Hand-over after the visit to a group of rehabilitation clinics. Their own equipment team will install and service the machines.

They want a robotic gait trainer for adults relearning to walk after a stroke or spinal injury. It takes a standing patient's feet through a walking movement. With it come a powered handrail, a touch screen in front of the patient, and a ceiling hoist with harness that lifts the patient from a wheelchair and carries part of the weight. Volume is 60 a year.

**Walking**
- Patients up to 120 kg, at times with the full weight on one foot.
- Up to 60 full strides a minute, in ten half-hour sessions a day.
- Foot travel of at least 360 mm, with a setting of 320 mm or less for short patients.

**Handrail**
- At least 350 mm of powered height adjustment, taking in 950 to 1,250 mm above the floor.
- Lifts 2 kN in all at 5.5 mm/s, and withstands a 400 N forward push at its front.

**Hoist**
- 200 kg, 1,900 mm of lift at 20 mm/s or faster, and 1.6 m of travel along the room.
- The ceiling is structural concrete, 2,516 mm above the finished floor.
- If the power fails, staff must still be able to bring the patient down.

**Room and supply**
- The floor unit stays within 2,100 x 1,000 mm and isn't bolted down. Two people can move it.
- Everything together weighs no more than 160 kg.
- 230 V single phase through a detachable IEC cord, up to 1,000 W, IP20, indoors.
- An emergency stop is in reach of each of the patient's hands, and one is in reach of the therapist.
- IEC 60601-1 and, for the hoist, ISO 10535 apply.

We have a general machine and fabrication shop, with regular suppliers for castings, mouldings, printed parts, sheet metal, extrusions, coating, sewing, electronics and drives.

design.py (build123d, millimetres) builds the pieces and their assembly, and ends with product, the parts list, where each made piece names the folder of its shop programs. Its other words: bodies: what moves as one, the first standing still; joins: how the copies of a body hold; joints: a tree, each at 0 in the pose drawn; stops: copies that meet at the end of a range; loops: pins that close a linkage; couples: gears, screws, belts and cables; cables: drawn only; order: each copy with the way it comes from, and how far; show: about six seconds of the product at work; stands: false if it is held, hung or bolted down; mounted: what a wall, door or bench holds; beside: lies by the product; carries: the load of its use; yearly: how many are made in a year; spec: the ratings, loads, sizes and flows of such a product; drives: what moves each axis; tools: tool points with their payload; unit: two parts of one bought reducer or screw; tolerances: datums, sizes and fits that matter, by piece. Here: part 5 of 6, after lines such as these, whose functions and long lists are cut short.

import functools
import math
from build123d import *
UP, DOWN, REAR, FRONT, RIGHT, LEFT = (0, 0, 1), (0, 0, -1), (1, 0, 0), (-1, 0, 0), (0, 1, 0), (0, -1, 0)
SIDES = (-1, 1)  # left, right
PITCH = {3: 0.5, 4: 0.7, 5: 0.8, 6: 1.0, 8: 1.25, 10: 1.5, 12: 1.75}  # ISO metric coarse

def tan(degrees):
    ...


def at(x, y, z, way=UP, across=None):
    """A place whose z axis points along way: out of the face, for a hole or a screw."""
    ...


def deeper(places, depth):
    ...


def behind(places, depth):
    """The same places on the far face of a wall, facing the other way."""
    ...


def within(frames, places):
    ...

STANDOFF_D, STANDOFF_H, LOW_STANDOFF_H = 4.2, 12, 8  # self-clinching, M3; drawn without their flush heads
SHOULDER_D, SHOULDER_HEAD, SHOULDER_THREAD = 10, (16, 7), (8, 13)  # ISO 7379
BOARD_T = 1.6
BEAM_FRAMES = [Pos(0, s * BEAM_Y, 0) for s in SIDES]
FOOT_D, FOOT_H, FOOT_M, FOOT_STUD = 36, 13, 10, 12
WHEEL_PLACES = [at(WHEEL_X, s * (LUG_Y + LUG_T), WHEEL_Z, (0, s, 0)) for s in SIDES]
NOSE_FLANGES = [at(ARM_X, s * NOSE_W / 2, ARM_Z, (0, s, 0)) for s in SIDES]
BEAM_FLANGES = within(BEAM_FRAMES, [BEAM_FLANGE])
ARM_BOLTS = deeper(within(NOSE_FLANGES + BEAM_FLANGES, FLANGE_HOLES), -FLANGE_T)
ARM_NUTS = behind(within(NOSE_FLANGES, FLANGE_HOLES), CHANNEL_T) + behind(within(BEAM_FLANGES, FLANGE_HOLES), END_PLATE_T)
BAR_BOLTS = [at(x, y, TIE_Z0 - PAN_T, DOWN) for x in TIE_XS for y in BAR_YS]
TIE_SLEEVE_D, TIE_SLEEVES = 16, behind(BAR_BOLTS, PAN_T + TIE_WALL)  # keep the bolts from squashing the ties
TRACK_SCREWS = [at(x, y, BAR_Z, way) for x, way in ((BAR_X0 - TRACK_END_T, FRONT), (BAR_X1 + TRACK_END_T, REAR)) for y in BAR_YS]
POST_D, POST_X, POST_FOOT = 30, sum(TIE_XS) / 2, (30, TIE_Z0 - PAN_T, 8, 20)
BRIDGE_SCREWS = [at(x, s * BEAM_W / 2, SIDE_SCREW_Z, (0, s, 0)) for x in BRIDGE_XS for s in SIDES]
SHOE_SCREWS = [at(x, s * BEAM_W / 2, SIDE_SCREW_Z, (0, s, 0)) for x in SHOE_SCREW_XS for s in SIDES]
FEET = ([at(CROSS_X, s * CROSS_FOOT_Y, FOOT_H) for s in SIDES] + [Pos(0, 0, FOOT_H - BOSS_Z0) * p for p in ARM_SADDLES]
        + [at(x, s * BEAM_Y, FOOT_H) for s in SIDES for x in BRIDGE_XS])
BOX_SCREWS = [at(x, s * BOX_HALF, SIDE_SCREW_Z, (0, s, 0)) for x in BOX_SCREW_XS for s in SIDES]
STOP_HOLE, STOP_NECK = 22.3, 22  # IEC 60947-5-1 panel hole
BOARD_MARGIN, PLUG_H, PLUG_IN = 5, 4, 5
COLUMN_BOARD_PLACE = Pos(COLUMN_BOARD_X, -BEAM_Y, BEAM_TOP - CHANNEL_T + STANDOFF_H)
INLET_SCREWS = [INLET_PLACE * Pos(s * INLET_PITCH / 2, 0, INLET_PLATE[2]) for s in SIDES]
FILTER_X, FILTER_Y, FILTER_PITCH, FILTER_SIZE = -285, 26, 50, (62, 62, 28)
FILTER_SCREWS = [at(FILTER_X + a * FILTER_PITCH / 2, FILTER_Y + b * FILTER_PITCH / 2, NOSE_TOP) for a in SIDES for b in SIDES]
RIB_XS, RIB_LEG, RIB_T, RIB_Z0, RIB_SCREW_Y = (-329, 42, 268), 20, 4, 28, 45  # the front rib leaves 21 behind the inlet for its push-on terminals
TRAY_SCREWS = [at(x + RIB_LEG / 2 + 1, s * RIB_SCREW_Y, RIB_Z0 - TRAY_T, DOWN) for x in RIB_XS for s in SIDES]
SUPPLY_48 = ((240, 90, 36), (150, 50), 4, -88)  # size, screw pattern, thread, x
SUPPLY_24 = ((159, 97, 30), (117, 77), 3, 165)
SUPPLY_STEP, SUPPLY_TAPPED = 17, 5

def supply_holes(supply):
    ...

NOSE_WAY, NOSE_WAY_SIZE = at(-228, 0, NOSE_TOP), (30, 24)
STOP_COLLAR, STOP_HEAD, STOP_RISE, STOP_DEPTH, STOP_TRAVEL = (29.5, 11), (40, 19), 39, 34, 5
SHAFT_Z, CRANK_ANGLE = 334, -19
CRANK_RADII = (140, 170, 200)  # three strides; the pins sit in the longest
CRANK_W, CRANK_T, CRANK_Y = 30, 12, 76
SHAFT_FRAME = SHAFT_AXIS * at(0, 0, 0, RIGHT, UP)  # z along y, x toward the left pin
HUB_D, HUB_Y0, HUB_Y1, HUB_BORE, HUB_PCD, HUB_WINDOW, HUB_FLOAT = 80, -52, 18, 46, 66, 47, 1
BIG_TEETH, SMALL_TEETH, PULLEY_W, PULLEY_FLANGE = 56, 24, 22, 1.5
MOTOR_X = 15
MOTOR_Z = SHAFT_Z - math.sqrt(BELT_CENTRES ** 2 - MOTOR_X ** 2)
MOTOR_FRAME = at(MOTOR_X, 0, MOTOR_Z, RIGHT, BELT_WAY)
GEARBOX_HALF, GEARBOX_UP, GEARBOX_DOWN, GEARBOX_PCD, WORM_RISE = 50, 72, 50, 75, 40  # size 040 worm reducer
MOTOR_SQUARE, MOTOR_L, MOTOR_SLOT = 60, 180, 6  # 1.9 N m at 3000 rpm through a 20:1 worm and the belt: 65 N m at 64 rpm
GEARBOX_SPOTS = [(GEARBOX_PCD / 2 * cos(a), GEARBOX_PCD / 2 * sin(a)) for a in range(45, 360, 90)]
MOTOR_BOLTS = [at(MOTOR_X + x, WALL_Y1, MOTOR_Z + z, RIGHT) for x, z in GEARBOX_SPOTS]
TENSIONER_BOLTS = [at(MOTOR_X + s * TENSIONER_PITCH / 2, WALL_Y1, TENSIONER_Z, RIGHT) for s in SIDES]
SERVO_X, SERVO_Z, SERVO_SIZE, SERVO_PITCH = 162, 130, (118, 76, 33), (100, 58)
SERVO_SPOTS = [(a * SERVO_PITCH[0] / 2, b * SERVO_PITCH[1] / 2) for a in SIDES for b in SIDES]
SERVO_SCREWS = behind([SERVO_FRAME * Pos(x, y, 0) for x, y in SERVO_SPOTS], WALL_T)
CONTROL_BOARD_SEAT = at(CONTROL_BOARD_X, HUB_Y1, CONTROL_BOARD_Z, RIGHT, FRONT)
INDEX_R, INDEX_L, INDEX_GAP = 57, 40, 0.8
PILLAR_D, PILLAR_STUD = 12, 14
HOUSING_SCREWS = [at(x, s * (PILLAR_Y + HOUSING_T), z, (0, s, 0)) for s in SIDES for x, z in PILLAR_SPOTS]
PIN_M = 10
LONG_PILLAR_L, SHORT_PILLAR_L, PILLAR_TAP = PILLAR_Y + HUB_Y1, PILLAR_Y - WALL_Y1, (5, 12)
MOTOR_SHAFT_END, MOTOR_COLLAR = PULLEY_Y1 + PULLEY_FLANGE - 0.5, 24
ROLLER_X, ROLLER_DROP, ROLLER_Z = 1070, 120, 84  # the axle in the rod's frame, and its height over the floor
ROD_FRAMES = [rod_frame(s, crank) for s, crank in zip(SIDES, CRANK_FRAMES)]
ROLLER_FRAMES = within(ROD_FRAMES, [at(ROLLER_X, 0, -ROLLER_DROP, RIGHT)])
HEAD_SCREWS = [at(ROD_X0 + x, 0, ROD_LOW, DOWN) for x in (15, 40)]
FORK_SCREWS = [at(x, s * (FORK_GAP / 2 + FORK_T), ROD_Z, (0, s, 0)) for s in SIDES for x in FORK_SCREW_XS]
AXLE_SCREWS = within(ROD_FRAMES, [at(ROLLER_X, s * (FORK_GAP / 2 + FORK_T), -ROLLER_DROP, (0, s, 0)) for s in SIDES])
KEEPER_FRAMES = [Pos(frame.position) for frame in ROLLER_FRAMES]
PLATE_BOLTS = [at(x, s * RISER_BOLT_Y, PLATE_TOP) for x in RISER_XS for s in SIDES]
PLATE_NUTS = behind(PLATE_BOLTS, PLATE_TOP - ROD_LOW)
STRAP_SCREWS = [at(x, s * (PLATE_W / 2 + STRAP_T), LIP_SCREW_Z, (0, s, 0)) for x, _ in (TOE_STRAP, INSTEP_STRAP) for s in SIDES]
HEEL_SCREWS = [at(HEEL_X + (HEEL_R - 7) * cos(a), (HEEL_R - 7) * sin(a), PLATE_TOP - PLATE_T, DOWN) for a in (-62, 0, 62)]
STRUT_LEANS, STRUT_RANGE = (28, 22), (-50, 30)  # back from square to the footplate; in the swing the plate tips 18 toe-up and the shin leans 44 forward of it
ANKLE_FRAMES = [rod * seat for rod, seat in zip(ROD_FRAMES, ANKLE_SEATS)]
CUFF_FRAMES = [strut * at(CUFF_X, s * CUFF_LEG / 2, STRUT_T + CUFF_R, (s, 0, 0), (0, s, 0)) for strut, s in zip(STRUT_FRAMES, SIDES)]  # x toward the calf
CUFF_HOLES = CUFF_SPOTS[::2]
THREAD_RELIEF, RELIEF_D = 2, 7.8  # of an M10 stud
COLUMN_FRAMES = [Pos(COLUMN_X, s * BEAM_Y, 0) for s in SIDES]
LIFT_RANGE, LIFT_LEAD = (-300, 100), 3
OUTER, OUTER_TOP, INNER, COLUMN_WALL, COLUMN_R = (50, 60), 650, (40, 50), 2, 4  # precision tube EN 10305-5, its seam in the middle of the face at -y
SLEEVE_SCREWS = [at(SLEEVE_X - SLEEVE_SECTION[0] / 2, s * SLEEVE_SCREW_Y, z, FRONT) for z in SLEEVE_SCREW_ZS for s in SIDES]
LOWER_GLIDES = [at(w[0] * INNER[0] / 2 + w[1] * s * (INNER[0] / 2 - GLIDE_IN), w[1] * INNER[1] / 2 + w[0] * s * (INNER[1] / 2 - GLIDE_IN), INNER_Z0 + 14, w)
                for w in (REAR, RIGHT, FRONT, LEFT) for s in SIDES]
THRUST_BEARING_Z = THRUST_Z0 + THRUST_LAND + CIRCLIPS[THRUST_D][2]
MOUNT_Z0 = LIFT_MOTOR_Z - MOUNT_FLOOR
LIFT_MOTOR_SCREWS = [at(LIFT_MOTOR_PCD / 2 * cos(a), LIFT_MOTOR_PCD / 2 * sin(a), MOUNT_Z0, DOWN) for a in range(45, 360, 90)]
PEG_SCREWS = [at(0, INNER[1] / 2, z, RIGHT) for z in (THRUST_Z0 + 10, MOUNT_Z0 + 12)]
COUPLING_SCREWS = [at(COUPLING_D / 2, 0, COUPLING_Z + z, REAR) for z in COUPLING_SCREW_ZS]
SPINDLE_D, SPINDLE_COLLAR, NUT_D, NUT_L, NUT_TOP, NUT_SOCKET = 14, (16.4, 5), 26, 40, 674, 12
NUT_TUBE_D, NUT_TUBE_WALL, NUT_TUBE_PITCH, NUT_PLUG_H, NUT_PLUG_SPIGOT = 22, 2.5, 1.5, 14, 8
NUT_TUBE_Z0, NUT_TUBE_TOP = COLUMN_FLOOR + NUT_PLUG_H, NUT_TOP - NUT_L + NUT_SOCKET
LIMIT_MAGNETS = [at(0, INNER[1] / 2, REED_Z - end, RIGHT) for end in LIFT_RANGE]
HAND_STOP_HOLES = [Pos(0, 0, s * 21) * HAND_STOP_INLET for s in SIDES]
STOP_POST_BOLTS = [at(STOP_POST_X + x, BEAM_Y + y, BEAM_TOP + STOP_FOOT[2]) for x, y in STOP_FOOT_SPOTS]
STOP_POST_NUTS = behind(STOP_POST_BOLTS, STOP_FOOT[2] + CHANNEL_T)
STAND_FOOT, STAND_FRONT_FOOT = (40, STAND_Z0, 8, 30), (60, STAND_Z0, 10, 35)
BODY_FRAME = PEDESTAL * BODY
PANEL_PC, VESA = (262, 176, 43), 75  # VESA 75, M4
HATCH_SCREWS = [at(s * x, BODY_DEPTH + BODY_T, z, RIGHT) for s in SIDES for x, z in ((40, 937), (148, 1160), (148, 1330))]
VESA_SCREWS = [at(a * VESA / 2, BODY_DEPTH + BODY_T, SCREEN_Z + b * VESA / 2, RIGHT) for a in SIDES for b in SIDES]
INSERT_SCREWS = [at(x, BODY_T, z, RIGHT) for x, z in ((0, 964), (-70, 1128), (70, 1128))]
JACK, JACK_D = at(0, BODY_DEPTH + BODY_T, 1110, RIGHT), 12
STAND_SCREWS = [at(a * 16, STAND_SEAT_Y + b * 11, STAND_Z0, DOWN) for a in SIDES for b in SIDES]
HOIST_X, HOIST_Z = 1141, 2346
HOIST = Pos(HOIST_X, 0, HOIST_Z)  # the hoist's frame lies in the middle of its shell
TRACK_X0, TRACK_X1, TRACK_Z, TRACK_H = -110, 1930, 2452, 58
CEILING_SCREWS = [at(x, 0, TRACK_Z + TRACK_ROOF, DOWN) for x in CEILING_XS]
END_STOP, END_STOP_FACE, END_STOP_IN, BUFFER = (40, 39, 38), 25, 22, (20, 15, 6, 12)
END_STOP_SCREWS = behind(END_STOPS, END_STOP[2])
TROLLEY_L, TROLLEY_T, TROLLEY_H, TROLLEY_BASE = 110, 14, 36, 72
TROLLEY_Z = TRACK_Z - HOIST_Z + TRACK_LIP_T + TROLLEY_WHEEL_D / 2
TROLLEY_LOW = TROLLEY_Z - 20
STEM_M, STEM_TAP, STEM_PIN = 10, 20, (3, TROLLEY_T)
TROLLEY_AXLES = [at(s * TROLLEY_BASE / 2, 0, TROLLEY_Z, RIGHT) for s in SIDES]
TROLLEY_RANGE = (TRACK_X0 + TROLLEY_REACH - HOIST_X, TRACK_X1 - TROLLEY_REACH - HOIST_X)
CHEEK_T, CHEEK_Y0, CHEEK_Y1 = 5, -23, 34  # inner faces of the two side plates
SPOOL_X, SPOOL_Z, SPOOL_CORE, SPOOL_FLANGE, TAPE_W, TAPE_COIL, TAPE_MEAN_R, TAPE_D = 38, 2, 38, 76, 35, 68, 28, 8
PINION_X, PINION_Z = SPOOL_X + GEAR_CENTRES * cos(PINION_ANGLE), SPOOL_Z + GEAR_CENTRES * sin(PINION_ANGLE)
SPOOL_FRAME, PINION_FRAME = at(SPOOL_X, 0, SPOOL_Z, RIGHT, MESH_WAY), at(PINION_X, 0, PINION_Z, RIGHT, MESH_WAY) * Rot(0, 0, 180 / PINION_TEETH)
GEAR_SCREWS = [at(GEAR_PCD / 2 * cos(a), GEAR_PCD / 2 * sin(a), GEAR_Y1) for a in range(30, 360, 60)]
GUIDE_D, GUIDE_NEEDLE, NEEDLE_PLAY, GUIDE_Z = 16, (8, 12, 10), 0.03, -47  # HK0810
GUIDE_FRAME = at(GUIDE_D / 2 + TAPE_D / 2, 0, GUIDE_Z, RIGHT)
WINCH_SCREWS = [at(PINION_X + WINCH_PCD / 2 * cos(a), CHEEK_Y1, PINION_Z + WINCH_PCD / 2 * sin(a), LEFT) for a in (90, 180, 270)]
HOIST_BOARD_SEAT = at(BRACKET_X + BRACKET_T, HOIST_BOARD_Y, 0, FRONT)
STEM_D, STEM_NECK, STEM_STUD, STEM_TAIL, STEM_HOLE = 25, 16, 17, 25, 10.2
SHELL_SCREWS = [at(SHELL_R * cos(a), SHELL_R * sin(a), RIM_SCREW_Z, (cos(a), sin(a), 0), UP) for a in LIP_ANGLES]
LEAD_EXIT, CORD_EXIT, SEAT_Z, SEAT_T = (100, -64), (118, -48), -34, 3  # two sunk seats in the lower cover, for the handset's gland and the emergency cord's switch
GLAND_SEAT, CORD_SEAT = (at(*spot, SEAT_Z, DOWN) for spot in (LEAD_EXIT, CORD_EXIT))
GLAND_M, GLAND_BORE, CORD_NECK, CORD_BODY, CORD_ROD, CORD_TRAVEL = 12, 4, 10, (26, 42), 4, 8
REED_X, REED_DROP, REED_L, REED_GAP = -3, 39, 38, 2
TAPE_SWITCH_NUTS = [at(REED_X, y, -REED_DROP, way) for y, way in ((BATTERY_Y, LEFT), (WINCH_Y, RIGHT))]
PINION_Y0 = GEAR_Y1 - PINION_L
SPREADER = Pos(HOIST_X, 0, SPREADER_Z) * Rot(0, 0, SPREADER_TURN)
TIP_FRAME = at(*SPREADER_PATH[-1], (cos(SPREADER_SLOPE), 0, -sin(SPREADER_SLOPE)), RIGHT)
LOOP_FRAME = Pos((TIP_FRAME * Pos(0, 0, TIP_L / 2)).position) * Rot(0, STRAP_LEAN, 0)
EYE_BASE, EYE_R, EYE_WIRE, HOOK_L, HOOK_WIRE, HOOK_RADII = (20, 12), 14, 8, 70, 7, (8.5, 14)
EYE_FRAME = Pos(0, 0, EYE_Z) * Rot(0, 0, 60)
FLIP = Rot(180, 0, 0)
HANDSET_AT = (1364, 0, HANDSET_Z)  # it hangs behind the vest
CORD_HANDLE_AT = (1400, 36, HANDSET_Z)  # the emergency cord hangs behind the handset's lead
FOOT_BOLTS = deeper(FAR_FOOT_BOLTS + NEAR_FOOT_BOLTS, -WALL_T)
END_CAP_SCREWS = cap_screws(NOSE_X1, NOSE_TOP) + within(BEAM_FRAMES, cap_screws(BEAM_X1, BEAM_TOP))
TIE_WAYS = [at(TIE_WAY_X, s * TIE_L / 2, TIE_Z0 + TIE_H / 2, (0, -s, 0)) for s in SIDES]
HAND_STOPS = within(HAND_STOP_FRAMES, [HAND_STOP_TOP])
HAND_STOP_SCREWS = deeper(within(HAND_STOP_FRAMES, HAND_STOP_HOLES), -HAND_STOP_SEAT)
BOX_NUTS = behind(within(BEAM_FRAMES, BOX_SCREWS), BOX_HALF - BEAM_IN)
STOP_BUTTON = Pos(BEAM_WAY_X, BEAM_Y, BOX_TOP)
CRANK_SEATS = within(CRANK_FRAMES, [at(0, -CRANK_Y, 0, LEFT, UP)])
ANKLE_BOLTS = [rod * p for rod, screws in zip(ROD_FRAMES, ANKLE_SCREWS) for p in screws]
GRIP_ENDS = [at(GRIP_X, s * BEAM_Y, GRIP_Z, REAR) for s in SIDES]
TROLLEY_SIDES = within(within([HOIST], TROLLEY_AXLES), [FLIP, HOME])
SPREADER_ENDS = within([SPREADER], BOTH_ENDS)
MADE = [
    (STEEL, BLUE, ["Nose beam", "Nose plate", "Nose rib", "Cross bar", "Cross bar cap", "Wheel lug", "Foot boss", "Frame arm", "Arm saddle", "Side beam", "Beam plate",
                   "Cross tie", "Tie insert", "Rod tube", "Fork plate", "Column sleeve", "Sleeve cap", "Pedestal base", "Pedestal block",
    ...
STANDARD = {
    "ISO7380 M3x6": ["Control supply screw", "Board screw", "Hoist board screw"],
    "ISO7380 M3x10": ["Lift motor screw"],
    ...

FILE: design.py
def thread(male, d, start, end, pitch=None):
    return {"male": male, "d": d, "pitch": pitch or PITCH[d], "from": list(start), "to": list(end)}


def stud(d, z0, z1, pitch=None):
    return [thread(True, d, (0, 0, z0), (0, 0, z1), pitch)]


def tapped(places, d, depth, pitch=None):
    return [thread(False, d, p.position, q.position, pitch) for p, q in zip(places, deeper(places, depth))]


def unit(name, material, finish, grams=None, threads=None):
    return {"bought": name, "material": material, "finish": finish, **({"grams": grams} if grams else {}), **({"threads": threads} if threads else {})}


def foot(d, height, m, length):
    return unit(f"rubber foot {d} x {height} with stud M{m} x {length}", "rubber", "black rubber", round(d * d * height / 900 + m * length / 12), stud(m, 0, length))


def supply_unit(name, supply, grams):
    return unit(name, "aluminium", "aluminium", grams, tapped([at(x, y, 0, DOWN) for x, y in supply_holes(supply)], supply[2], SUPPLY_TAPPED))


GEAR_MOTOR = "servo worm gear motor 48 V 600 W, 29 N m at 150 rpm, with encoder and holding brake 24 V 2 N m"
LIFT_MOTOR = "planetary gear motor 32 mm 24 V 110 rpm 2.25 N m with encoder"
HOIST_MOTOR = "self-locking worm gear motor 24 V 10 A 18 N m 50 rpm with square shaft 10, brake 1 N m and hand-wind socket"
LEAD_SCREW = "lead screw Tr14x3 with bronze nut, self-locking"
EMERGENCY_STOP = "emergency stop button 22 mm, twist release, 2 NC contacts 24 V 6 A"
HAND_STOP = "emergency stop button in a slim enclosure 40 x 40 x 60, twist release, 2 NC contacts 24 V 6 A"
CORD_SWITCH = "pull-cord switch 24 V 20 A, two poles: a pull latches off, a full pull changes over while held; M10 x 1"
SHOULDER_STUD = stud(SHOULDER_THREAD[0], 0, -SHOULDER_THREAD[1])
CARABINER = "lifting carabiner 70 x 7 with captive eye nut M8, 15 kN"
UNITS = {
    "Transport wheel": unit("wheel 75 x 23 with grey rubber tyre and plain bore 10", "PP", "grey rubber", 70),
    "Wheel bolt": unit("shoulder screw ISO 7379 10 x 25 M8", "steel", "zinc steel", threads=SHOULDER_STUD),
    "Levelling foot": foot(FOOT_D, FOOT_H, FOOT_M, FOOT_STUD),
    "Track foot": foot(*POST_FOOT),
    "Pedestal foot": {**foot(*STAND_FOOT), "finish": "#8c846c rubber"},
    "Pedestal front foot": {**foot(*STAND_FRONT_FOOT), "finish": "#8c846c rubber"},
    "Rubber buffer": unit("rubber buffer 20 x 15 with stud M6", "rubber", "black rubber", 12, stud(BUFFER[2], 0, BUFFER[3])),
    **{f"{place} grommet": unit(f"rubber grommet {size}", "rubber", "black rubber") | {"flexible": True}
       for place, size in {"Nose": "30 x 24 x 3", "Beam": "30 x 24 x 3", "Front arm": "20 x 16 x 9", "Rear arm": "20 x 16 x 11", "Tie": "12 x 10 x 3", "Post": "12 x 10 x 11", "Column": "13 x 10 x 8, slit"}.items()},
    "Grip plug": unit("ribbed tube plug 32 x 3, domed", "HDPE", "black plastic"),
    "Power inlet": unit("IEC 60320 C14 inlet 250 V 10 A with two fuses T 6.3 A and two-pole switch", "PA6", "black plastic", 60),
    "Mains filter": unit("medical mains filter 250 V 6 A", "steel", "zinc steel", 190,
                         tapped([at(a * FILTER_PITCH / 2, b * FILTER_PITCH / 2, 0) for a in SIDES for b in SIDES], 5, 9)),
    "Drive supply": supply_unit("enclosed power supply 230 V to 48 V 15.6 A 750 W, current-limited", SUPPLY_48, 1200),
    "Control supply": supply_unit("enclosed power supply 230 V to 24 V 6.5 A 150 W", SUPPLY_24, 480),
    "Emergency stop": unit(EMERGENCY_STOP, "PA6", "yellow plastic", 45, stud(STOP_NECK, 0, -13, 1)),
    "Emergency stop button": unit(EMERGENCY_STOP, "PA6", "red plastic", 15),
    "Hand stop": unit(HAND_STOP, "PA6", "yellow plastic", 90),
    "Hand stop button": unit(HAND_STOP, "PA6", "red plastic", 15),
    "Stop button nut": unit("panel nut M22 x 1", "PA6", "black plastic", threads=tapped([at(0, 0, 5)], STOP_NECK, 5, 1)),
    "Gear motor": unit(GEAR_MOTOR, "aluminium", "dark grey paint", 4300, tapped([at(x, HUB_Y1, z, RIGHT) for x, z in GEARBOX_SPOTS], 6, 11)),
    "Gear motor shaft": unit(GEAR_MOTOR, "steel", "steel", 400, tapped([at(0, 0, MOTOR_SHAFT_END)], 6, 16)),
    "Servo drive": unit("servo drive 48 V 20 A, 40 A peak, with two-channel safe torque off, braking resistor, RS-485", "aluminium", "black paint", 330, tapped([at(x, y, 0, DOWN) for x, y in SERVO_SPOTS], 4, 8)),
    "Index sensor": unit("inductive proximity sensor M8 x 1, 3 mm range, 24 V PNP", "brass", "nickel", 20, stud(8, 0, -INDEX_L, 1)),
    "Crank pulley": unit(f"timing pulley HTD {BIG_TEETH}-8M-20, supplied with bore 25, keyway and index hole", "steel", "blackened steel"),
    "Motor pulley": unit(f"timing pulley HTD {SMALL_TEETH}-8M-20 with flanges, bore 18 with keyway", "steel", "blackened steel"),
    "Drive belt": unit("high-power timing belt HTD 720-8M-20, 8 mm pitch, aramid cord, 1300 N working pull", "rubber", "black rubber"),
    "Crankshaft key": unit("parallel key DIN 6885 A 8 x 7 x 20", "steel", "steel"),
    "Motor key": unit("parallel key DIN 6885 A 6 x 6 x 20", "steel", "steel"),
    "Earth washer": unit("serrated lock washer DIN 6798 A M4", "spring steel", "zinc steel"),
    "Crank washer": unit("large washer ISO 7093 M8", "steel", "zinc steel"),
    "Pin washer": unit("large washer ISO 7093 M8", "steel", "zinc steel"),
    "Pulley washer": unit("large washer DIN 440 M6", "steel", "zinc steel"),
    "Strap chafe": unit("chafe for 50 mm webbing: round-edged ring on a tab with a hole for M5", "stainless steel", "blackened steel"),
    "Strap washer": unit("large washer ISO 7093 M5", "steel", "zinc steel"),
    "Shin strap washer": unit("large washer ISO 7093 M5", "steel", "zinc steel"),
    "Pinion washer": unit("large washer ISO 7093 M4", "steel", "zinc steel"),
    "Head circlip": unit("internal circlip DIN 472 40 x 1.75", "spring steel", "blackened steel") | {"flexible": True},
    "Spindle circlip": unit("internal circlip DIN 472 30 x 1.2", "spring steel", "blackened steel") | {"flexible": True},
    "Guide circlip": unit("external circlip DIN 471 8 x 0.8", "spring steel", "blackened steel") | {"flexible": True},
    "Strut stop pin": unit("hardened dowel pin ISO 8734 6 x 20", "steel", "steel"),
    "Friction washer": unit("fibre friction washer 10.5 x 20 x 1", "phenolic laminate", "brown plastic"),
    "Lead screw": unit(LEAD_SCREW, "steel", "steel"),
    "Lead screw nut": unit(LEAD_SCREW, "bronze", "bronze", threads=tapped([at(0, 0, NUT_TOP - NUT_L, DOWN)], NUT_TUBE_D, NUT_SOCKET, NUT_TUBE_PITCH)),
    "Lift motor": unit(LIFT_MOTOR, "steel", "zinc steel", 380, tapped([Pos(0, 0, -MOUNT_Z0) * p for p in LIFT_MOTOR_SCREWS], 3, 7)),
    "Lift motor shaft": unit(LIFT_MOTOR, "steel", "steel"),
    "Column limit switch": unit("moulded reed switch 20 x 4 x 2.2, 24 V 0.5 A", "PA6", "black plastic", 2),
    "Nut tube pin": unit("spring pin ISO 8752 3 x 12", "spring steel", "blackened steel"),
    "Lead tie": unit("cable tie 2.5 mm", "PA6", "black plastic") | {"flexible": True},
    "Touch screen": unit("panel computer with 10.1 inch touch screen, camera and radio, 12 V 2 A, VESA 75", "glass", "white plastic", 1400,
                         tapped([at(a * VESA / 2, 0, b * VESA / 2, RIGHT) for a in SIDES for b in SIDES], 4, 9)),
    "Power jack": unit("DC panel socket 5.5 x 2.1, 12 V 5 A, M12 x 1", "brass", "nickel", 8, stud(JACK_D, 0, -14, 1)),
    "Jack nut": unit("panel nut M12 x 1", "brass", "nickel", threads=tapped([at(0, 0, 3)], JACK_D, 3, 1)),
    **{f"Trolley bearing {ring}": unit("deep groove ball bearing 608-2RS C3", "steel", "steel") for ring in ("inner", "outer")},  # wide clearance, since both rings are pressed
    "Hoist motor": unit(HOIST_MOTOR, "steel", "black paint", 1500, tapped([Pos(-PINION_X, CHEEK_T, -PINION_Z) * p for p in WINCH_SCREWS], 5, 10)),
    "Hoist motor shaft": unit(HOIST_MOTOR, "steel", "steel", threads=tapped([at(0, 0, PINION_Y0 + 0.4, DOWN)], 4, 11)),
    "Lifting tape": unit("polyester lifting tape 35 x 2700, 15 kN, with two sewn eyes and a magnet near each end", "fabric", "black fabric", 100),
    "Guide bearing": unit("drawn cup needle bearing HK0810", "steel", "steel", 3),
    **{name: unit("reed switch M8 x 1 x 38, 24 V 0.5 A, normally closed", "brass", "nickel", 10, stud(8, 0, -REED_L, 1)) for name in ("Top limit switch", "Tape end switch")},
    "Battery": unit("sealed lead-acid battery 12 V 2.3 Ah", "ABS", "black plastic", 960),
    "Handset": unit("hoist handset IP66 with up, down and stop switches and charging socket", "ABS", "black plastic", 130),
    "Lead gland": unit("cable gland M12 x 1.5 for 3 to 6 mm", "PA6", "white plastic", threads=stud(GLAND_M, 0, -SEAT_T - 6, 1.5)),
    "Gland nut": unit("gland lock nut M12 x 1.5", "PA6", "white plastic", threads=tapped([at(0, 0, 5)], GLAND_M, 5, 1.5)),
    "Cord switch": unit(CORD_SWITCH, "PA6", "black plastic", 45, stud(CORD_NECK, -SEAT_T, 6, 1)),
    "Cord switch rod": unit(CORD_SWITCH, "steel", "nickel"),
    "Cord switch nut": unit("panel nut M10 x 1", "brass", "nickel", threads=tapped([at(0, 0, 3)], CORD_NECK, 3, 1)),
    "Cord handle": unit("pull-cord handle 18 x 45", "PP", "red plastic"),
    "Snap hook": unit(CARABINER, "stainless steel", "stainless steel"),
    "Eye nut": unit(CARABINER, "stainless steel", "stainless steel", threads=tapped([at(0, 0, 0, DOWN)], 8, EYE_BASE[1])),
    "Swivel pin": unit("shoulder screw ISO 7379 10 x 35 M8, 12.9, cross-drilled with its nut", "steel", "blackened steel", threads=SHOULDER_STUD),
    "Swivel bearing": unit("needle thrust bearing AXK 1024 with washers AS 1024 and LS 1024", "steel", "steel", 14),
    "Eye nut pin": unit("spring pin ISO 8752 2.5 x 18", "stainless steel", "stainless steel"),
    "Belt buckle": unit("two-catch safety buckle with adjuster for 38 mm webbing, 2.2 kN", "PA6-GF30", "black plastic"),
    "Leg buckle": unit("two-catch safety buckle with adjuster for 25 mm webbing, 9 kN", "aluminium", "dark grey paint"),
    "Suspension buckle": unit("two-catch safety buckle with adjuster for 38 mm webbing, 9 kN", "aluminium", "black paint"),
}
BRIGHT_SCREWS = ("ISO7380", "ISO4762", "ISO10642")
PIECES = {
    **{name: {"folder": name.lower().replace(" ", "_"), "material": material, "finish": finish} for material, finish, names in MADE for name in names},
    **{name: {"bought": size, **({"finish": "zinc steel"} if size.startswith(BRIGHT_SCREWS) else {})} for size, names in STANDARD.items() for name in names},
    **UNITS,
}
PIECES["Crank"]["threads"] = tapped([at(r, 0, CRANK_T) for r in CRANK_RADII], PIN_M, CRANK_T)
PIECES["Crank pin"]["threads"] = stud(PIN_M, -THREAD_RELIEF, -CRANK_T)
PIECES["Long pillar"]["threads"] = tapped([at(0, 0, LONG_PILLAR_L)], *PILLAR_TAP)
PIECES["Short pillar"]["threads"] = stud(PILLAR_TAP[0], -2, -PILLAR_STUD)
PIECES["Nut tube"]["threads"] = stud(NUT_TUBE_D, NUT_TUBE_TOP - NUT_SOCKET - 3, NUT_TUBE_TOP, NUT_TUBE_PITCH)
PIECES["Trolley body"]["threads"] = tapped([at(0, 0, TROLLEY_LOW, DOWN)], STEM_M, STEM_TAP)

PIECES["Hoist stem"]["threads"] = stud(STEM_M, TROLLEY_LOW + THREAD_RELIEF, TROLLEY_LOW + STEM_STUD)


# ---------------------------------------------------------------- order of assembly

def each(name, count, side=0):
    """The names of count copies; a side takes its own run of them."""
    return [f"{name}-{side * count + k + 1}" for k in range(count)]


def one(name, side=0):
    return each(name, 1, side)[0]


def heading(place, way=UP):
    """A direction of a place's own frame, seen in the product's."""
    return [round(v, 6) for v in (place * Pos(way)).position - place.position]


def put(names, way=None, travel=0, **more):
    return {"put": [names] if isinstance(names, str) else list(names), **({"from": list(way), "travel": travel} if way else {}), **more}


def fit(name, places, travel, side=0):
    """Copies that come in along their own axes: one step for each direction."""
    ways = {}
    for copy, place in zip(each(name, len(places), side), places):
        ways.setdefault(tuple(heading(place)), []).append(copy)
    return [put(copies, way, travel) for way, copies in ways.items()]


def bearing(use, index, way, travel):
    return put([one(f"{use} bearing inner", index), one(f"{use} bearing outer", index)], way, travel)


def group(name, steps, way=None, travel=0, **more):
    return [{"group": name, "steps": steps}, put("@" + name, way, travel, **more)]


def members(steps):
    return [name for step in steps for name in (members(step["steps"]) if "steps" in step else step["put"]) if not name.startswith("@")]


SIDE_NAMES, OUTWARD, INWARD = ("left", "right"), (LEFT, RIGHT), (RIGHT, LEFT)

NOSE_STEPS = [
    put("Nose beam-1"), put("Nose plate-1", FRONT, 30), put(each("Nose rib", 3), DOWN, 40),
    *[step for k in range(2) for step in (
        put(one("Cross bar", k), OUTWARD[k], 30), put(one("Cross bar cap", k), OUTWARD[k], 60), put(one("Wheel lug", k), FRONT, 30), put(one("Foot boss", k), DOWN, 30))],
    put(each("Clinch nut", 6), DOWN, 70), put("Nose grommet-1", UP, 20),
    *fit("Transport wheel", WHEEL_PLACES, 70), *fit("Wheel bolt", WHEEL_PLACES, 80), *fit("Wheel nut", behind(WHEEL_PLACES, 0), 30),
    put(each("Earth washer", 2), path=[[20, 0, 0], [0, 0, -40]]), put(["Earth stud-2", "Earth stud-3"], path=[[30, 0, 0], [0, 0, -40]]),
    put(each("Earth washer", 2, 1), path=[[-12, 0, 0], [0, 0, -40]]), put(["Earth nut-2", "Earth nut-3"], path=[[-12, 0, 0], [0, 0, -40]]),
    put("Power inlet-1", FRONT, 90), *fit("Inlet screw", INLET_SCREWS, 70),
    put("Mains filter-1", path=[[0, 0, -4], [16, 0, 0], [0, 0, -70]]), *fit("Filter screw", FILTER_SCREWS, 30),
]


def arm_steps(k):
    return [put(one("Frame arm", k)), put(one("Arm flange", k), INWARD[k], 20), put(one("Arm flange", k + 2), REAR, 20), put(each("Arm saddle", 2, k), DOWN, 30)]


BASE_STEPS = [
    put("Side beam-1"), put(each("Cross tie", 2), RIGHT, 30), put("Side beam-2", RIGHT, 30), put(each("Beam plate", 2), FRONT, 30), put(each("Tie insert", 2), DOWN, 40), *fit("Box nut", BOX_NUTS, 20),
    put(each("Column shoe", 2), DOWN, 70), *fit("Shoe screw", within(BEAM_FRAMES, SHOE_SCREWS), 30),
    put(each("Foot bridge", 4), DOWN, 40), *fit("Bridge screw", within(BEAM_FRAMES, BRIDGE_SCREWS), 30),
    put(each("Beam grommet", 2), UP, 20), *fit("Tie grommet", behind(TIE_WAYS, 0), 20), put(each("Board standoff", 4), DOWN, 70), put("Column board-1", UP, 20), put(each("Board screw", 4), UP, 20),
    put("Floor pan-1", DOWN, 20), put(each("Track post", 4), UP, 60), put(each("Track foot", 4), DOWN, 40), put(each("Tie sleeve", len(TIE_SLEEVES)), UP, 30), put(each("Track bar", 4), UP, 50), *fit("Bar bolt", BAR_BOLTS, 50),
]
TRAY_STEPS = [
    put("Electronics tray-1"), put(["Drive supply-1", "Control supply-1"], UP, 20), put(each("Drive supply screw", 4) + each("Control supply screw", 4), DOWN, 20),
    put("Earth stud-1", DOWN, 20), put("Earth nut-1", UP, 50),
]
SHAFT_STEPS = [put("Bearing hub-1"), put("Crankshaft-1", LEFT, 160), bearing("Main", 0, LEFT, 70), bearing("Main", 1, RIGHT, 100)]
DRIVE_STEPS = [
    put("Drive wall-1"), put(each("Board standoff", 4, 1), LEFT, 30),
    put(["Gear motor-1", "Gear motor shaft-1"], LEFT, 60), *fit("Motor washer", MOTOR_BOLTS, 50), *fit("Motor bolt", MOTOR_BOLTS, 60),
    put("Belt tensioner-1", LEFT, 80), *fit("Tensioner bolt", TENSIONER_BOLTS, 60), put("Jack screw with thread lock-1", UP, 50),
    put("Servo drive-1", LEFT, 80), *fit("Servo drive screw", SERVO_SCREWS, 60), put("Control board-1", RIGHT, 40), put(each("Board screw", 4, 1), RIGHT, 40),
    put("Index sensor-1", LEFT, 60), put("Sensor nut-1", LEFT, 60),
    *group("crankshaft", SHAFT_STEPS, LEFT, 120), put(each("Hub bolt", 4), RIGHT, 80),
    put("Drive leg-1", LEFT, 80), put(each("Hub bolt", 4, 1), LEFT, 60),
    put("Pulley sleeve-1", RIGHT, 90), put("Crankshaft key-1", heading(SHAFT_FRAME, REAR), 20), put("Crank pulley-1", RIGHT, 70),
    put("Motor key-1", heading(MOTOR_FRAME, REAR), 20), put("Motor pulley-1", RIGHT, 50), put("Pulley washer-1", RIGHT, 40), put("Pulley screw with thread lock-1", RIGHT, 50),
    put("Drive belt-1", in_place="wound"), put("Crank sleeve-1", LEFT, 50), put("Crank sleeve-2", RIGHT, 50),
]
HOUSING_STEPS = [
    put(each("Long pillar", 4), LEFT, 100), put(each("Short pillar", 4), RIGHT, 70),
    put("Left housing-1", LEFT, 100), put("Right housing-1", RIGHT, 100), *fit("Housing screw", HOUSING_SCREWS, 40),
    *fit("Crank", CRANK_SEATS, 30), *fit("Crank washer", CRANK_SEATS, 20), *fit("Crank bolt with thread lock", CRANK_SEATS, 40), *fit("Stride hole screw", CRANK_SEATS, 30), *fit("Crank pin", CRANK_SEATS, 30),
]


def cuff_steps(k):
    return [put(one("Shin strut", k)), put(one("Shin cuff", k), OUTWARD[k], 20), *fit("Cuff screw", within([CUFF_FRAMES[k]], CUFF_HOLES), 30, k),
            put(one("Cuff liner", k), heading(CUFF_FRAMES[k]), 100), *[put(one(name, k), INWARD[k], 20) for name in ("Shin strap", "Shin strap washer", "Shin strap screw")]]


def carrier_steps(k):
    rod, up, bolts = ROD_FRAMES[k], heading(ROD_FRAMES[k]), ANKLE_BOLTS[2 * k:2 * k + 2]
    return [
        put(one("Footplate", k)), put(one("Foot tread", k), up, 20), put(one("Heel support", k), up, 20), *fit("Heel screw", within([rod], HEEL_SCREWS), 40, k),
        put(one("Ankle bracket", k), INWARD[k], 20), *fit("Ankle bolt", bolts, 30, k), *fit("Ankle nut", behind(bolts, 0), 30, k),
        put(one("Strut stop pin", k), OUTWARD[k], 20), put(one("Friction washer", k), OUTWARD[k], 20), *group(f"{SIDE_NAMES[k]} shin strut", cuff_steps(k), OUTWARD[k], 20),
        put(one("Ankle pivot", k), OUTWARD[k], 40), *[put(one(name, k), INWARD[k], 30) for name in ("Pivot washer", "Pivot wave washer", "Pivot nut")],
    ]


def roller_steps(k):
    roller = [put(one("Track roller", k)), put(one("Roller spacer", k), LEFT, 80), bearing("Roller", 2 * k, LEFT, 30), bearing("Roller", 2 * k + 1, RIGHT, 30)]
    return [put(one("Roller keeper", k)), *group(f"{SIDE_NAMES[k]} roller", roller, UP, 70), put(one("Roller axle", k), LEFT, 90),
            put(one("Roller bush", 2 * k), LEFT, 20), put(one("Roller bush", 2 * k + 1), RIGHT, 20)]


def strap_fixing_steps(k, lip):
    """The screws in one lip of a footplate: the left one holds the chafes, the right one the straps."""
    washers, screws, nuts = (each(name, len(STRAP_SCREWS), k)[lip::2] for name in ("Strap washer", "Strap screw", "Strap nut"))
    return [put(washers, OUTWARD[lip], 20), put(screws, OUTWARD[lip], 30), put(nuts, path=[[12 * v for v in INWARD[lip]], [60 * v for v in heading(ROD_FRAMES[k], DOWN)]])]


def rod_steps(k):
    rod, side = ROD_FRAMES[k], SIDE_NAMES[k]
    up, back = heading(rod), heading(rod, REAR)
    return [
        put(f"{side.capitalize()} rod head-1"), put(one("Pin washer", k), INWARD[k], 50), bearing("Pin", 2 * k + 1, INWARD[k], 50), bearing("Pin", 2 * k, INWARD[k], 40),
        put(one("Head circlip", k), INWARD[k], 20), put(one("Rod tube", k), back, 80), *fit("Head screw", within([rod], HEAD_SCREWS), 40, k), put(one("Rod tail", k), back, 80),
        put(one("Fork plate", 2 * k), LEFT, 20), put(one("Fork plate", 2 * k + 1), RIGHT, 20), *fit("Fork bolt", within([rod], FORK_SCREWS), 40, k),
        put(each("Crush sleeve", 2, k), up, 40), put(each("Plate riser", 2, k), up, 20), *group(f"{side} foot carrier", carrier_steps(k), up, 60),
        *fit("Footplate bolt", within([rod], PLATE_BOLTS), 80, k), *fit("Footplate nut", within([rod], PLATE_NUTS), 30, k),
        put(each("Strap chafe", 2, k), LEFT, 20), *strap_fixing_steps(k, 0), put([one("Toe strap", k), one("Instep strap", k)], in_place="threaded"), *strap_fixing_steps(k, 1),
    ]


def lift_drive_steps(k):
    frame = [COLUMN_FRAMES[k]]
    motor = [put([one("Lift motor", k), one("Lift motor shaft", k)]), put(one("Motor mount", k), DOWN, 60), *fit("Lift motor screw", within(frame, LIFT_MOTOR_SCREWS), 40, k)]
    tube = [put(one("Nut tube", k)), put(one("Nut tube plug", k), DOWN, 30), put(one("Nut tube pin", k), DOWN, 20)]
    return [
        put(one("Thrust block", k)), bearing("Spindle", k, DOWN, 30), put(one("Spindle circlip", k), DOWN, 20), put([one("Lead screw", k), one("Lead screw nut", k)], DOWN, 50),
        put(one("Spindle coupling", k), UP, 30), *group(f"{SIDE_NAMES[k]} lift motor", motor, UP, 30), *fit("Coupling screw with thread lock", within(frame, COUPLING_SCREWS), 30, k),
        *group(f"{SIDE_NAMES[k]} nut tube", tube, DOWN, 130),
    ]


def ram_steps(k):
    frame = [COLUMN_FRAMES[k]]
    return [put(one("Inner column", k)), *group(f"{SIDE_NAMES[k]} lift drive", lift_drive_steps(k), DOWN, 820), *fit("Locating screw", within(frame, PEG_SCREWS), 20, k),
            *fit("Limit magnet", within(frame, LIMIT_MAGNETS), 20, k), *fit("Lower glide", within(frame, LOWER_GLIDES), 20, k), put(one("Lead tie", k), in_place="tied")]


def column_steps(k):
    return [put(one("Outer column", k)), put(one("Column base", k), DOWN, 20),
            *group(f"{SIDE_NAMES[k]} inner column", ram_steps(k), UP, 620), put(one("Nut tube bolt", k), DOWN, 30),
            *group(f"{SIDE_NAMES[k]} guide bush", [put(one("Guide bush", k)), put(one("Column limit switch", k), DOWN, 30)], UP, 560)]


HANDRAIL_STEPS = [put("Handrail-1"), put(each("Handrail post", 4), DOWN, 30), put(each("Sleeve cap", 2), DOWN, 20), put(each("Column sleeve", 2), DOWN, 20), *fit("Grip plug", GRIP_ENDS, 30)]
STOP_BOX_STEPS = [put("Stop box-1"), put(["Emergency stop-1", "Emergency stop button-1"], UP, 50), put("Stop button nut-1", DOWN, 110)]
BODY_BACK, BODY_FORWARD = heading(BODY_FRAME, RIGHT), heading(BODY_FRAME, LEFT)
SCREEN_STEPS = [put("Pedestal hatch-1"), put("Touch screen-1", BODY_FORWARD, 20), *fit("Screen screw", within([BODY_FRAME], VESA_SCREWS), 20),
                put("Power jack-1", BODY_BACK, 30), put("Jack nut-1", BODY_FORWARD, 60)]
PEDESTAL_STEPS = [
    put("Pedestal front-1"), put("Pedestal side-1", BODY_BACK, 20), put("Pedestal side-2", BODY_BACK, 60), put("Pedestal block-1", BODY_BACK, 60),
    *group("pedestal back", [put("Pedestal back-1"), put(each("Hatch nut", len(HATCH_SCREWS)), BODY_FORWARD, 20)], BODY_BACK, 20),
    put("Pedestal base-1", DOWN, 20), *fit("Pedestal bolt", STAND_SCREWS, 40), put("Pedestal front foot-1", DOWN, 40), put(each("Pedestal foot", 2), DOWN, 40), put(each("Pedestal foot nut", 2), UP, 30),
    put("Pedestal insert-1", BODY_FORWARD, 40), *fit("Insert screw", within([BODY_FRAME], INSERT_SCREWS), 70),
    *group("screen", SCREEN_STEPS, BODY_BACK, 60), *fit("Hatch screw", within([BODY_FRAME], HATCH_SCREWS), 20),
]
SPOOL_STEPS = [
    put("Tape spool-1"), put("Spool gear-1", RIGHT, 30), put(each("Gear screw", len(GEAR_SCREWS)), RIGHT, 30), put("Spool axle-1", LEFT, 80), bearing("Spool", 0, LEFT, 30), bearing("Spool", 1, RIGHT, 30),
    put("Tape anchor pin-1", LEFT, 60), put("Lifting tape-1", in_place="wound"),
]
GUIDE_STEPS = [put("Tape guide roller-1"), put("Guide bearing-1", LEFT, 20), put("Guide bearing-2", RIGHT, 20), put("Guide axle-1", RIGHT, 60), put("Guide circlip-1", RIGHT, 30)]
YOKE_STEPS = [put("Hoist yoke-1"), put("Hoist stem-1", UP, 40), put("Stem nut-1", DOWN, 30)]
BOARD_STEPS = [put("Board bracket-1"), put(each("Hoist standoff", 4), REAR, 50), put("Hoist board-1", FRONT, 20), put(each("Hoist board screw", 4), FRONT, 20)]
TROLLEY_STEPS = [put("Trolley body-1"), *[bearing("Trolley", j, OUTWARD[j % 2], 20) for j in range(4)], put(each("Trolley axle", 2), LEFT, 50), *fit("Trolley wheel", TROLLEY_SIDES, 30)]
LOWER_COVER_STEPS = [put("Lower cover-1"), put("Lead gland-1", DOWN, 40), put("Gland nut-1", UP, 50), put(["Cord switch-1", "Cord switch rod-1"], UP, 60), put("Cord switch nut-1", DOWN, 40)]
HOIST_STEPS = [
    put("Motor side plate-1"), put(each("Side plate spacer", 2), LEFT, 60), put(each("Side plate screw", 2, 3), RIGHT, 30),
    put(["Hoist motor-1", "Hoist motor shaft-1"], RIGHT, 50), put(each("Hoist motor screw", 3), LEFT, 40),
    put("Hoist pinion-1", LEFT, 40), put("Pinion washer-1", LEFT, 20), put("Pinion screw with thread lock-1", LEFT, 30),
    *group("spool", SPOOL_STEPS, LEFT, 80), *group("tape guide", GUIDE_STEPS, LEFT, 80), *group("yoke", YOKE_STEPS, UP, 50), put(each("Side plate screw", 2, 2), RIGHT, 60),
    put("Battery side plate-1", LEFT, 30), put(each("Side plate screw", 4), LEFT, 30),
    put("Top limit switch-1", LEFT, 30), put("Tape end switch-1", RIGHT, 40), *fit("Switch nut", TAPE_SWITCH_NUTS, 50),
    put("Battery pad-1", LEFT, 20), put("Battery-1", LEFT, 20), put("Battery pad-2", LEFT, 20), put("Battery-2", LEFT, 20), put(each("Battery hoop", 2), LEFT, 90), put(each("Hoop screw with thread lock", 4), LEFT, 90),
    *group("hoist board", BOARD_STEPS, FRONT, 50), put(each("Bracket screw with thread lock", 2), RIGHT, 70),
    put("Upper cover-1", UP, 160), put(each("Cover screw", 2), UP, 90), *group("lower cover", LOWER_COVER_STEPS, DOWN, 90), *fit("Rim screw", SHELL_SCREWS, 30),
    put("Tape mouth-1", DOWN, 20), put("Hoist fascia-1", FRONT, 20), put("Bumper band-1", in_place="wound"), *group("trolley", TROLLEY_STEPS, UP, 40), put("Stem pin-1", RIGHT, 30),
]


def webbing(*runs):
    return [put(names, in_place="threaded") for names in runs]


def buckles(name, count, strap):
    """Each of two straps is threaded through its share of the buckles."""
    return [put(each(name, count // 2, k), along=one(strap, k)) for k in range(2)]


HARNESS_STEPS = [
    *webbing(each("Suspension strap", 2), each("Grab loop", 4)), *buckles("Suspension buckle", 4, "Suspension strap"),
    *webbing(each("Shoulder strap", 4), each("Front strap", 2)), *buckles("Leg buckle", 2, "Front strap"),
    *webbing(each("Leg strap", 2), each("Leg pad", 2), each("Harness belt", 2) + ["Harness binding-1"]), *buckles("Belt buckle", 2, "Harness belt"), *webbing("Harness vest-1", "Vest pad-1"),
]
SPREADER_STEPS = [
    put("Spreader hub-1"), *fit("Spreader arm", within(SPREADER_ENDS, [at(0, 0, 0, REAR)]), 30), *fit("Spreader tip", within(SPREADER_ENDS, [TIP_FRAME]), 40),
    *fit("Strap loop", within(SPREADER_ENDS, [LOOP_FRAME * FLIP]), 50), put("Swivel bearing-1", DOWN, 30), put("Swivel pin-1", DOWN, 60), put(["Eye nut-1", "Snap hook-1"], UP, 30),
    put("Eye nut pin-1", heading(SPREADER * EYE_FRAME, LEFT), 30),
    *HARNESS_STEPS,
]
ORDER = [
    *NOSE_STEPS,
    *[step for k in range(2) for step in group(f"{SIDE_NAMES[k]} arm", arm_steps(k), OUTWARD[k], 30)], *group("base", BASE_STEPS, REAR, 30),
    *fit("Arm bolt", ARM_BOLTS, 40), *fit("Arm nut", ARM_NUTS, 30),
    *fit("Front arm grommet", behind(NOSE_FLANGES, 0), 20), *fit("Rear arm grommet", behind(BEAM_FLANGES, 0), 20), *group("tray", TRAY_STEPS, DOWN, 70), *fit("Tray screw", TRAY_SCREWS, 30),
    put(each("Levelling foot", len(FEET)), DOWN, 30), put(["Nose cap-1", *each("Beam cap", 2)], REAR, 40), *fit("End cap screw", END_CAP_SCREWS, 20),
    put("Control box-1", UP, 110), *group("stop box", STOP_BOX_STEPS, UP, 110), *fit("Box screw", within(BEAM_FRAMES, BOX_SCREWS), 20),
    *group("stop post", [put("Stop post-1"), put("Stop post foot-1", DOWN, 20), put("Stop post cap-1", UP, 20)], UP, 30),
    *fit("Stop post bolt", STOP_POST_BOLTS, 40), *fit("Stop post nut", STOP_POST_NUTS, 30), put("Post grommet-1", DOWN, 20),
    *group("drive", DRIVE_STEPS, UP, 30), *fit("Wall bolt", FOOT_BOLTS, 20), *HOUSING_STEPS,
    *[step for k in range(2) for step in group(f"{SIDE_NAMES[k]} carriage", roller_steps(k), REAR, 500)],
    put(each("Track end", 2), UP, 50), put(each("Track stop", 2), UP, 60), *fit("Track screw", TRACK_SCREWS, 40),
    *[step for k in range(2) for step in group(f"{SIDE_NAMES[k]} rod", rod_steps(k), OUTWARD[k], 60, turn={"at": list(ROD_FRAMES[k].position), "axis": RIGHT, "angle": -10})],
    *fit("Pin bolt with thread lock", CRANK_SEATS, 60), *fit("Axle bolt", AXLE_SCREWS, 30),
    *[step for k in range(2) for step in group(f"{SIDE_NAMES[k]} column", column_steps(k), UP, 30)], put(each("Column bolt", 8), DOWN, 70), put(each("Column grommet", 4), DOWN, 30),
    *group("handrail", HANDRAIL_STEPS, UP, 320), *fit("Sleeve screw", within(COLUMN_FRAMES, SLEEVE_SCREWS), 30),
    *[put([one("Hand stop", k), one("Hand stop button", k)], RIGHT, 30) for k in range(3)], *fit("Hand stop screw", HAND_STOP_SCREWS, 60),
    *group("pedestal", PEDESTAL_STEPS, UP, 30),
    put(each("Ceiling plate", 3), DOWN, 30), put("Ceiling rail-1", DOWN, 30), *fit("Rail washer", CEILING_SCREWS, 70), *fit("Rail bolt", CEILING_SCREWS, 70),
    *group("hoist", HOIST_STEPS, REAR, TRACK_X1 - HOIST_X + TROLLEY_L),
    *[step for k, way in enumerate((FRONT, REAR)) for step in group(f"end stop {k + 1}", [put(one("End stop", k)), put(one("Rubber buffer", k), [-v for v in way], 30)], way, 80)],
    put("End stop plate-1", FRONT, 50), put("End stop plate-2", REAR, 50), *fit("End stop bolt", END_STOP_SCREWS, 70),
    put("Handset-1", REAR, 50), put("Cord handle-1", REAR, 50), *group("spreader", SPREADER_STEPS, REAR, 600),
]


# ---------------------------------------------------------------- bodies, joins and joints

def both(*names):
    return [copy for name in names for copy in each(name, 2)]


def pairs(name, count, other, how, others=1):
    """Joins of count copies to those of another piece, which share them evenly."""
    return [[copy, one(other, k * others // count), how] for k, copy in enumerate(each(name, count))]


BODIES = {
    "frame": ["Nose beam-1"],
    "crank": ["Crankshaft-1", "Crankshaft key-1", "Pulley sleeve-1", "Crank pulley-1", *each("Pin bearing inner", 4),
              *both("Main bearing inner", "Crank sleeve", "Crank", "Crank washer", "Crank bolt with thread lock", "Stride hole screw", "Crank pin", "Pin washer", "Pin bolt with thread lock")],
    "motor pulley": ["Gear motor shaft-1", "Motor key-1", "Motor pulley-1", "Pulley washer-1", "Pulley screw with thread lock-1"],
    "stop button": ["Emergency stop button-1"],
    "post stop button": ["Hand stop button-3"],
    "spool": ["Tape spool-1", "Spool gear-1", "Tape anchor pin-1", "Lifting tape-1", *each("Gear screw", len(GEAR_SCREWS)), *both("Spool bearing outer")],
    "pinion": ["Hoist motor shaft-1", "Hoist pinion-1", "Pinion washer-1", "Pinion screw with thread lock-1"],
    "tape guide": ["Tape guide roller-1", *both("Guide bearing")],
    "hook": ["Snap hook-1", "Eye nut-1", "Swivel pin-1", "Eye nut pin-1"],
    "handset": ["Handset-1"],
    "cord rod": ["Cord switch rod-1"],
    "cord handle": ["Cord handle-1"],
}
for k, (side, end) in enumerate(zip(SIDE_NAMES, ("front", "rear"))):
    BODIES[f"{side} wheel"] = [one("Transport wheel", k)]
    BODIES[f"{side} roller"] = [one("Track roller", k), *each("Roller bearing outer", 2, k)]
    BODIES[f"{side} stop button"] = [one("Hand stop button", k)]
    BODIES[f"{side} keeper"] = [one("Roller keeper", k)]
    BODIES[f"{side} strut"] = members(cuff_steps(k))
    BODIES[f"{side} spindle"] = [one(name, k) for name in ("Lead screw", "Spindle bearing inner", "Spindle coupling", "Lift motor shaft")] + each("Coupling screw with thread lock", 2, k)
    BODIES[f"{end} trolley wheels"] = [one("Trolley axle", k), *each("Trolley wheel", 2, k), *each("Trolley bearing inner", 2, k)]
TAKEN = {copy for copies in BODIES.values() for copy in copies} | set(both("Nut tube", "Nut tube plug", "Lead screw nut", "Nut tube pin"))
for body, steps in {"left rod": rod_steps(0) + roller_steps(0), "right rod": rod_steps(1) + roller_steps(1), "handrail": HANDRAIL_STEPS + ram_steps(0) + ram_steps(1), "trolley": HOIST_STEPS, "spreader": SPREADER_STEPS}.items():
    BODIES[body] = [copy for copy in members(steps) if copy not in TAKEN]
for k, side in enumerate(SIDE_NAMES):
    BODIES[f"{side} rod"] += each("Axle bolt", 2, k)
BODIES["handrail"] += each("Sleeve screw", 2 * len(SLEEVE_SCREWS)) + both("Hand stop") + each("Hand stop screw", 2 * len(HAND_STOP_HOLES))

JOINS = [
    ["Nose plate-1", "Nose beam-1", "weld"], *pairs("Nose rib", 3, "Nose beam", "weld"), *pairs("Cross bar", 2, "Nose beam", "weld"),
    *[join for name in ("Cross bar cap", "Wheel lug", "Foot boss") for join in pairs(name, 2, "Cross bar", "weld", 2)],
    *[[one("Arm flange", j), one("Frame arm", j % 2), "weld"] for j in range(4)], *pairs("Arm saddle", 4, "Frame arm", "weld", 2),
    *pairs("Beam plate", 2, "Side beam", "weld", 2), *[[tie, beam, "weld"] for tie in both("Cross tie") for beam in both("Side beam")],
    ["Stop post foot-1", "Stop post-1", "weld"], ["Stop post cap-1", "Stop post-1", "weld"],
    *pairs("Tie insert", 2, "Side beam", "weld", 2), *pairs("Box nut", len(BOX_NUTS), "Side beam", "press", 2), *pairs("Hatch nut", len(HATCH_SCREWS), "Pedestal back", "press"),
    *pairs("Clinch nut", 6, "Nose beam", "press"), *[[post, "Side beam-1", "press"] for post in each("Board standoff", 4)], *[[post, "Drive wall-1", "press"] for post in each("Board standoff", 4, 1)],
    *pairs("Main bearing outer", 2, "Bearing hub", "press"), *pairs("Main bearing inner", 2, "Crankshaft", "press"),  # the pulley's bearing is a push fit in the hub, and floats
    *[[one("Pin bearing outer", j), f"{SIDE_NAMES[j // 2].capitalize()} rod head-1", "press"] for j in range(4)],
    *pairs("Roller bearing outer", 4, "Track roller", "press", 2), *pairs("Roller bearing inner", 4, "Roller axle", "press", 2),
    *pairs("Foot tread", 2, "Footplate", "glue", 2), *pairs("Strut stop pin", 2, "Ankle bracket", "press", 2),
    *pairs("Cuff liner", 2, "Shin cuff", "glue", 2),
    *pairs("Column base", 2, "Outer column", "weld", 2), *pairs("Guide bush", 2, "Outer column", "glue", 2), *pairs("Lower glide", 16, "Inner column", "press", 2),
    *pairs("Nut tube plug", 2, "Nut tube", "weld", 2), *pairs("Nut tube pin", 2, "Nut tube plug", "press", 2), *pairs("Lead tie", 2, "Inner column", "tie", 2),
    *pairs("Column limit switch", 2, "Guide bush", "glue", 2), *pairs("Limit magnet", 4, "Inner column", "glue", 2),
    *pairs("Spindle bearing outer", 2, "Thrust block", "press", 2), *pairs("Spindle bearing inner", 2, "Lead screw", "press", 2),
    *pairs("Handrail post", 4, "Handrail", "weld"), *pairs("Handrail post", 4, "Sleeve cap", "weld", 2), *pairs("Column sleeve", 2, "Sleeve cap", "weld", 2), *pairs("Grip plug", 2, "Handrail", "press"),
    *[[name, face, "weld"] for name in (*both("Pedestal side"), "Pedestal block-1") for face in ("Pedestal front-1", "Pedestal back-1")],
    *pairs("Trolley bearing outer", 4, "Trolley body", "press"), *pairs("Trolley bearing inner", 4, "Trolley axle", "press", 2), *pairs("Trolley wheel", 4, "Trolley axle", "press", 2),
    *pairs("Spool bearing outer", 2, "Tape spool", "press"), *pairs("Spool bearing inner", 2, "Spool axle", "press"), *pairs("Guide bearing", 2, "Tape guide roller", "press"),
    ["Stem pin-1", "Trolley body-1", "press"], ["Tape anchor pin-1", "Tape spool-1", "press"], ["Lifting tape-1", "Tape spool-1", "linked"], *pairs("Hoist standoff", 4, "Board bracket", "press"),
    ["Battery pad-1", "Battery side plate-1", "glue"], ["Battery pad-2", "Battery-1", "glue"], *pairs("Battery", 2, "Battery pad", "glue", 2),  # double-sided foam tape, renewed with the batteries
    *[[name, "Lower cover-1", "glue"] for name in ("Tape mouth-1", "Bumper band-1", "Hoist fascia-1")],
    *pairs("Spreader arm", 2, "Spreader hub", "weld"), *pairs("Spreader tip", 2, "Spreader arm", "weld", 2), *pairs("Strap loop", 2, "Spreader tip", "weld", 2),
    ["Eye nut pin-1", "Eye nut-1", "press"], *pairs("Grab loop", 4, "Suspension strap", "sew", 2),
    *[[strap, buckle, "tie"] for buckle, strap in zip(each("Suspension buckle", 4), 2 * ["Suspension strap-1"] + 2 * ["Suspension strap-2"])],  # webbing is wrapped round the buckles' bars
    *pairs("Shoulder strap", 4, "Suspension buckle", "tie", 4),
    *[[strap, under, "sew"] for strap, under in zip(each("Shoulder strap", 4), ("Front strap-1", "Leg strap-1", "Leg strap-2", "Front strap-2"))],
    *[[strap, belt, "sew"] for strap in both("Leg strap", "Front strap") for belt in both("Harness belt")],
    *pairs("Harness belt", 2, "Harness vest", "sew"), ["Harness binding-1", "Harness vest-1", "sew"], ["Vest pad-1", "Harness vest-1", "glue"], *pairs("Leg pad", 2, "Leg strap", "sew", 2),
    *pairs("Front strap", 2, "Leg buckle", "tie", 2), *pairs("Leg strap", 2, "Leg buckle", "tie", 2), *pairs("Belt buckle", 2, "Harness belt", "sew", 2),
]


def joint(name, kind, on, moves, place, axis, **more):
    return {"name": name, "type": kind, "on": on, "moves": moves, "at": list(place.position), "axis": list(axis), **more}


TAPE_RANGE, TAPE_PER_DEGREE = (-190, 1950), math.radians(TAPE_MEAN_R)
ROLLER_RUN = [math.sqrt((math.hypot(ROLLER_X, ROLLER_DROP) + s * CRANK_RADII[-1]) ** 2 - (SHAFT_Z - ROLLER_Z) ** 2) for s in SIDES]
JOINTS = [
    joint("crank", "hinge", "frame", "crank", SHAFT_FRAME, LEFT),
    joint("drive motor", "hinge", "frame", "motor pulley", MOTOR_FRAME, LEFT),
    joint("handrail lift", "slide", "frame", "handrail", COLUMN_FRAMES[0] * Pos(0, 0, OUTER_TOP), UP, range=LIFT_RANGE),
    joint("emergency stop", "slide", "frame", "stop button", STOP_BUTTON, UP, range=(-STOP_TRAVEL, 0), holds_by=["Emergency stop button-1", "Emergency stop-1"]),
    joint("post stop", "slide", "frame", "post stop button", HAND_STOPS[2], UP, range=(-STOP_TRAVEL, 0), holds_by=["Hand stop button-3", "Hand stop-3"]),
    joint("trolley", "slide", "frame", "trolley", HOIST * Pos(0, 0, TROLLEY_Z), REAR, range=TROLLEY_RANGE, after={"handrail lift": LIFT_RANGE[0], "winch": TAPE_RANGE[0] / TAPE_PER_DEGREE}),
    joint("winch", "hinge", "trolley", "spool", HOIST * SPOOL_FRAME, LEFT, range=[end / TAPE_PER_DEGREE for end in TAPE_RANGE]),
    joint("hoist motor", "hinge", "trolley", "pinion", HOIST * PINION_FRAME, LEFT),
    joint("tape guide", "hinge", "trolley", "tape guide", HOIST * GUIDE_FRAME, RIGHT),
    joint("tape", "cord", "trolley", "hook", HOIST * Pos(0, 0, GUIDE_Z), DOWN, range=TAPE_RANGE),
    joint("swivel", "hinge", "hook", "spreader", SPREADER, UP),
    joint("handset", "ball", "trolley", "handset", Pos(HANDSET_AT), UP, slack=True),
    joint("emergency cord", "slide", "trolley", "cord rod", HOIST * CORD_SEAT, DOWN, range=(0, CORD_TRAVEL), holds_by=["Cord switch rod-1", "Cord switch-1"]),
    joint("cord handle", "ball", "cord rod", "cord handle", Pos(CORD_HANDLE_AT), UP, slack=True),
]
for k, (side, end) in enumerate(zip(SIDE_NAMES, ("front", "rear"))):
    JOINTS += [
        joint(f"{side} crank pin", "hinge", "crank", f"{side} rod", ROD_FRAMES[k], RIGHT),
        joint(f"{side} track", "slide", "frame", f"{side} keeper", KEEPER_FRAMES[k], REAR, range=[x - KEEPER_FRAMES[k].position.X for x in ROLLER_RUN]),
        joint(f"{side} roller", "hinge", f"{side} rod", f"{side} roller", ROLLER_FRAMES[k], RIGHT),
        joint(f"{side} ankle", "hinge", f"{side} rod", f"{side} strut", ANKLE_FRAMES[k], RIGHT, range=[limit - STRUT_LEANS[k] for limit in STRUT_RANGE],
              holds_by=[one("Friction washer", k), one("Shin strut", k)]),
        joint(f"{side} spindle", "hinge", "handrail", f"{side} spindle", COLUMN_FRAMES[k] * Pos(0, 0, THRUST_BEARING_Z), UP),
        joint(f"{side} hand stop", "slide", "handrail", f"{side} stop button", HAND_STOPS[k], UP, range=(-STOP_TRAVEL, 0), holds_by=[one("Hand stop button", k), one("Hand stop", k)]),
        joint(f"{side} transport wheel", "hinge", "frame", f"{side} wheel", WHEEL_PLACES[k], RIGHT),
        joint(f"{end} trolley wheels", "hinge", "trolley", f"{end} trolley wheels", HOIST * TROLLEY_AXLES[k], RIGHT),
    ]



def cable(d, finish, *runs):
    """Each run is a body and the corners that the cable passes on it; corners are rounded to three diameters."""
    corners = [(body, Vector(spot)) for body, spots in runs for spot in spots]
    ways = [(b[1] - a[1]).normalized() for a, b in zip(corners, corners[1:])]
    gaps = [(b[1] - a[1]).length for a, b in zip(corners, corners[1:])]
    through = [(*corners[0], ways[0])]
    for k, (body, spot) in enumerate(corners[1:-1]):
        reach = min(max(3.2 * d * tan(ways[k].get_angle(ways[k + 1]) / 2), 1), gaps[k] * (0.49 if k else 0.95), gaps[k + 1] * (0.49 if k < len(ways) - 2 else 0.95))
        through += [(body, spot - ways[k] * reach, ways[k]), (body, spot + ways[k + 1] * reach, ways[k + 1])]
    through.append((*corners[-1], ways[-1]))
    return {"d": d, "finish": finish, "through": [[body, [round(v, 2) for v in spot], [round(v, 3) for v in way]] for body, spot, way in through]}


def seen(frame, *spots):
    return [(frame * Pos(spot)).position for spot in spots]


def plug(board, spot, *lead_out):
    """A plug on a board, and the next corners of its cable, measured from it in the board's frame."""
    return seen(board * Pos(*spot, BOARD_T + PLUG_H), (0, 0, 0), *lead_out)


def fixed(d, finish, *spots):
    return cable(d, finish, ("frame", spots))


def in_hoist(d, finish, *spots):
    return cable(d, finish, ("trolley", spots))


def twin(body, *spots, apart=(0.6, 0.6, 0.6), pins=None):
    """The two thin leads of a reed switch, side by side; they rise from the two pins of their plug."""
    offsets = 2 * [pins or apart] + (len(spots) - 2) * [apart]
    return [cable(1.5, finish, (body, [Vector(spot) + Vector(offset) * s for spot, offset in zip(spots, offsets)])) for s, finish in zip(SIDES, (GREY, DARK))]


CONTROL, COLUMN_CONTROL, HOIST_CONTROL = CONTROL_BOARD_SEAT * Pos(0, 0, STANDOFF_H), COLUMN_BOARD_PLACE, HOIST * HOIST_BOARD_SEAT * Pos(0, 0, LOW_STANDOFF_H)
GREY, DARK, RED, EARTH = "grey rubber", "black rubber", "red rubber", "#8fae2a rubber"
WAY_X, FILTER_END, TERMINAL_Z = NOSE_WAY.position.X, FILTER_SIZE[0] / 2 + 6, RIB_Z0 + 14
SUPPLY_48_X, SUPPLY_24_X = (supply[3] - supply[0][0] / 2 for supply in (SUPPLY_48, SUPPLY_24))

PLUG_Y, SERVO_PLUG_Y, MOTOR_PLUG_Z = HUB_Y1 + STANDOFF_H + BOARD_T + PLUG_H, HUB_Y1 - SERVO_SIZE[2] - 4, MOTOR_Z + WORM_RISE - MOTOR_SQUARE / 2 - 12
MOTOR_PLUG_XS = (MOTOR_X - GEARBOX_HALF - 59, MOTOR_X - GEARBOX_HALF - MOTOR_L + 40)
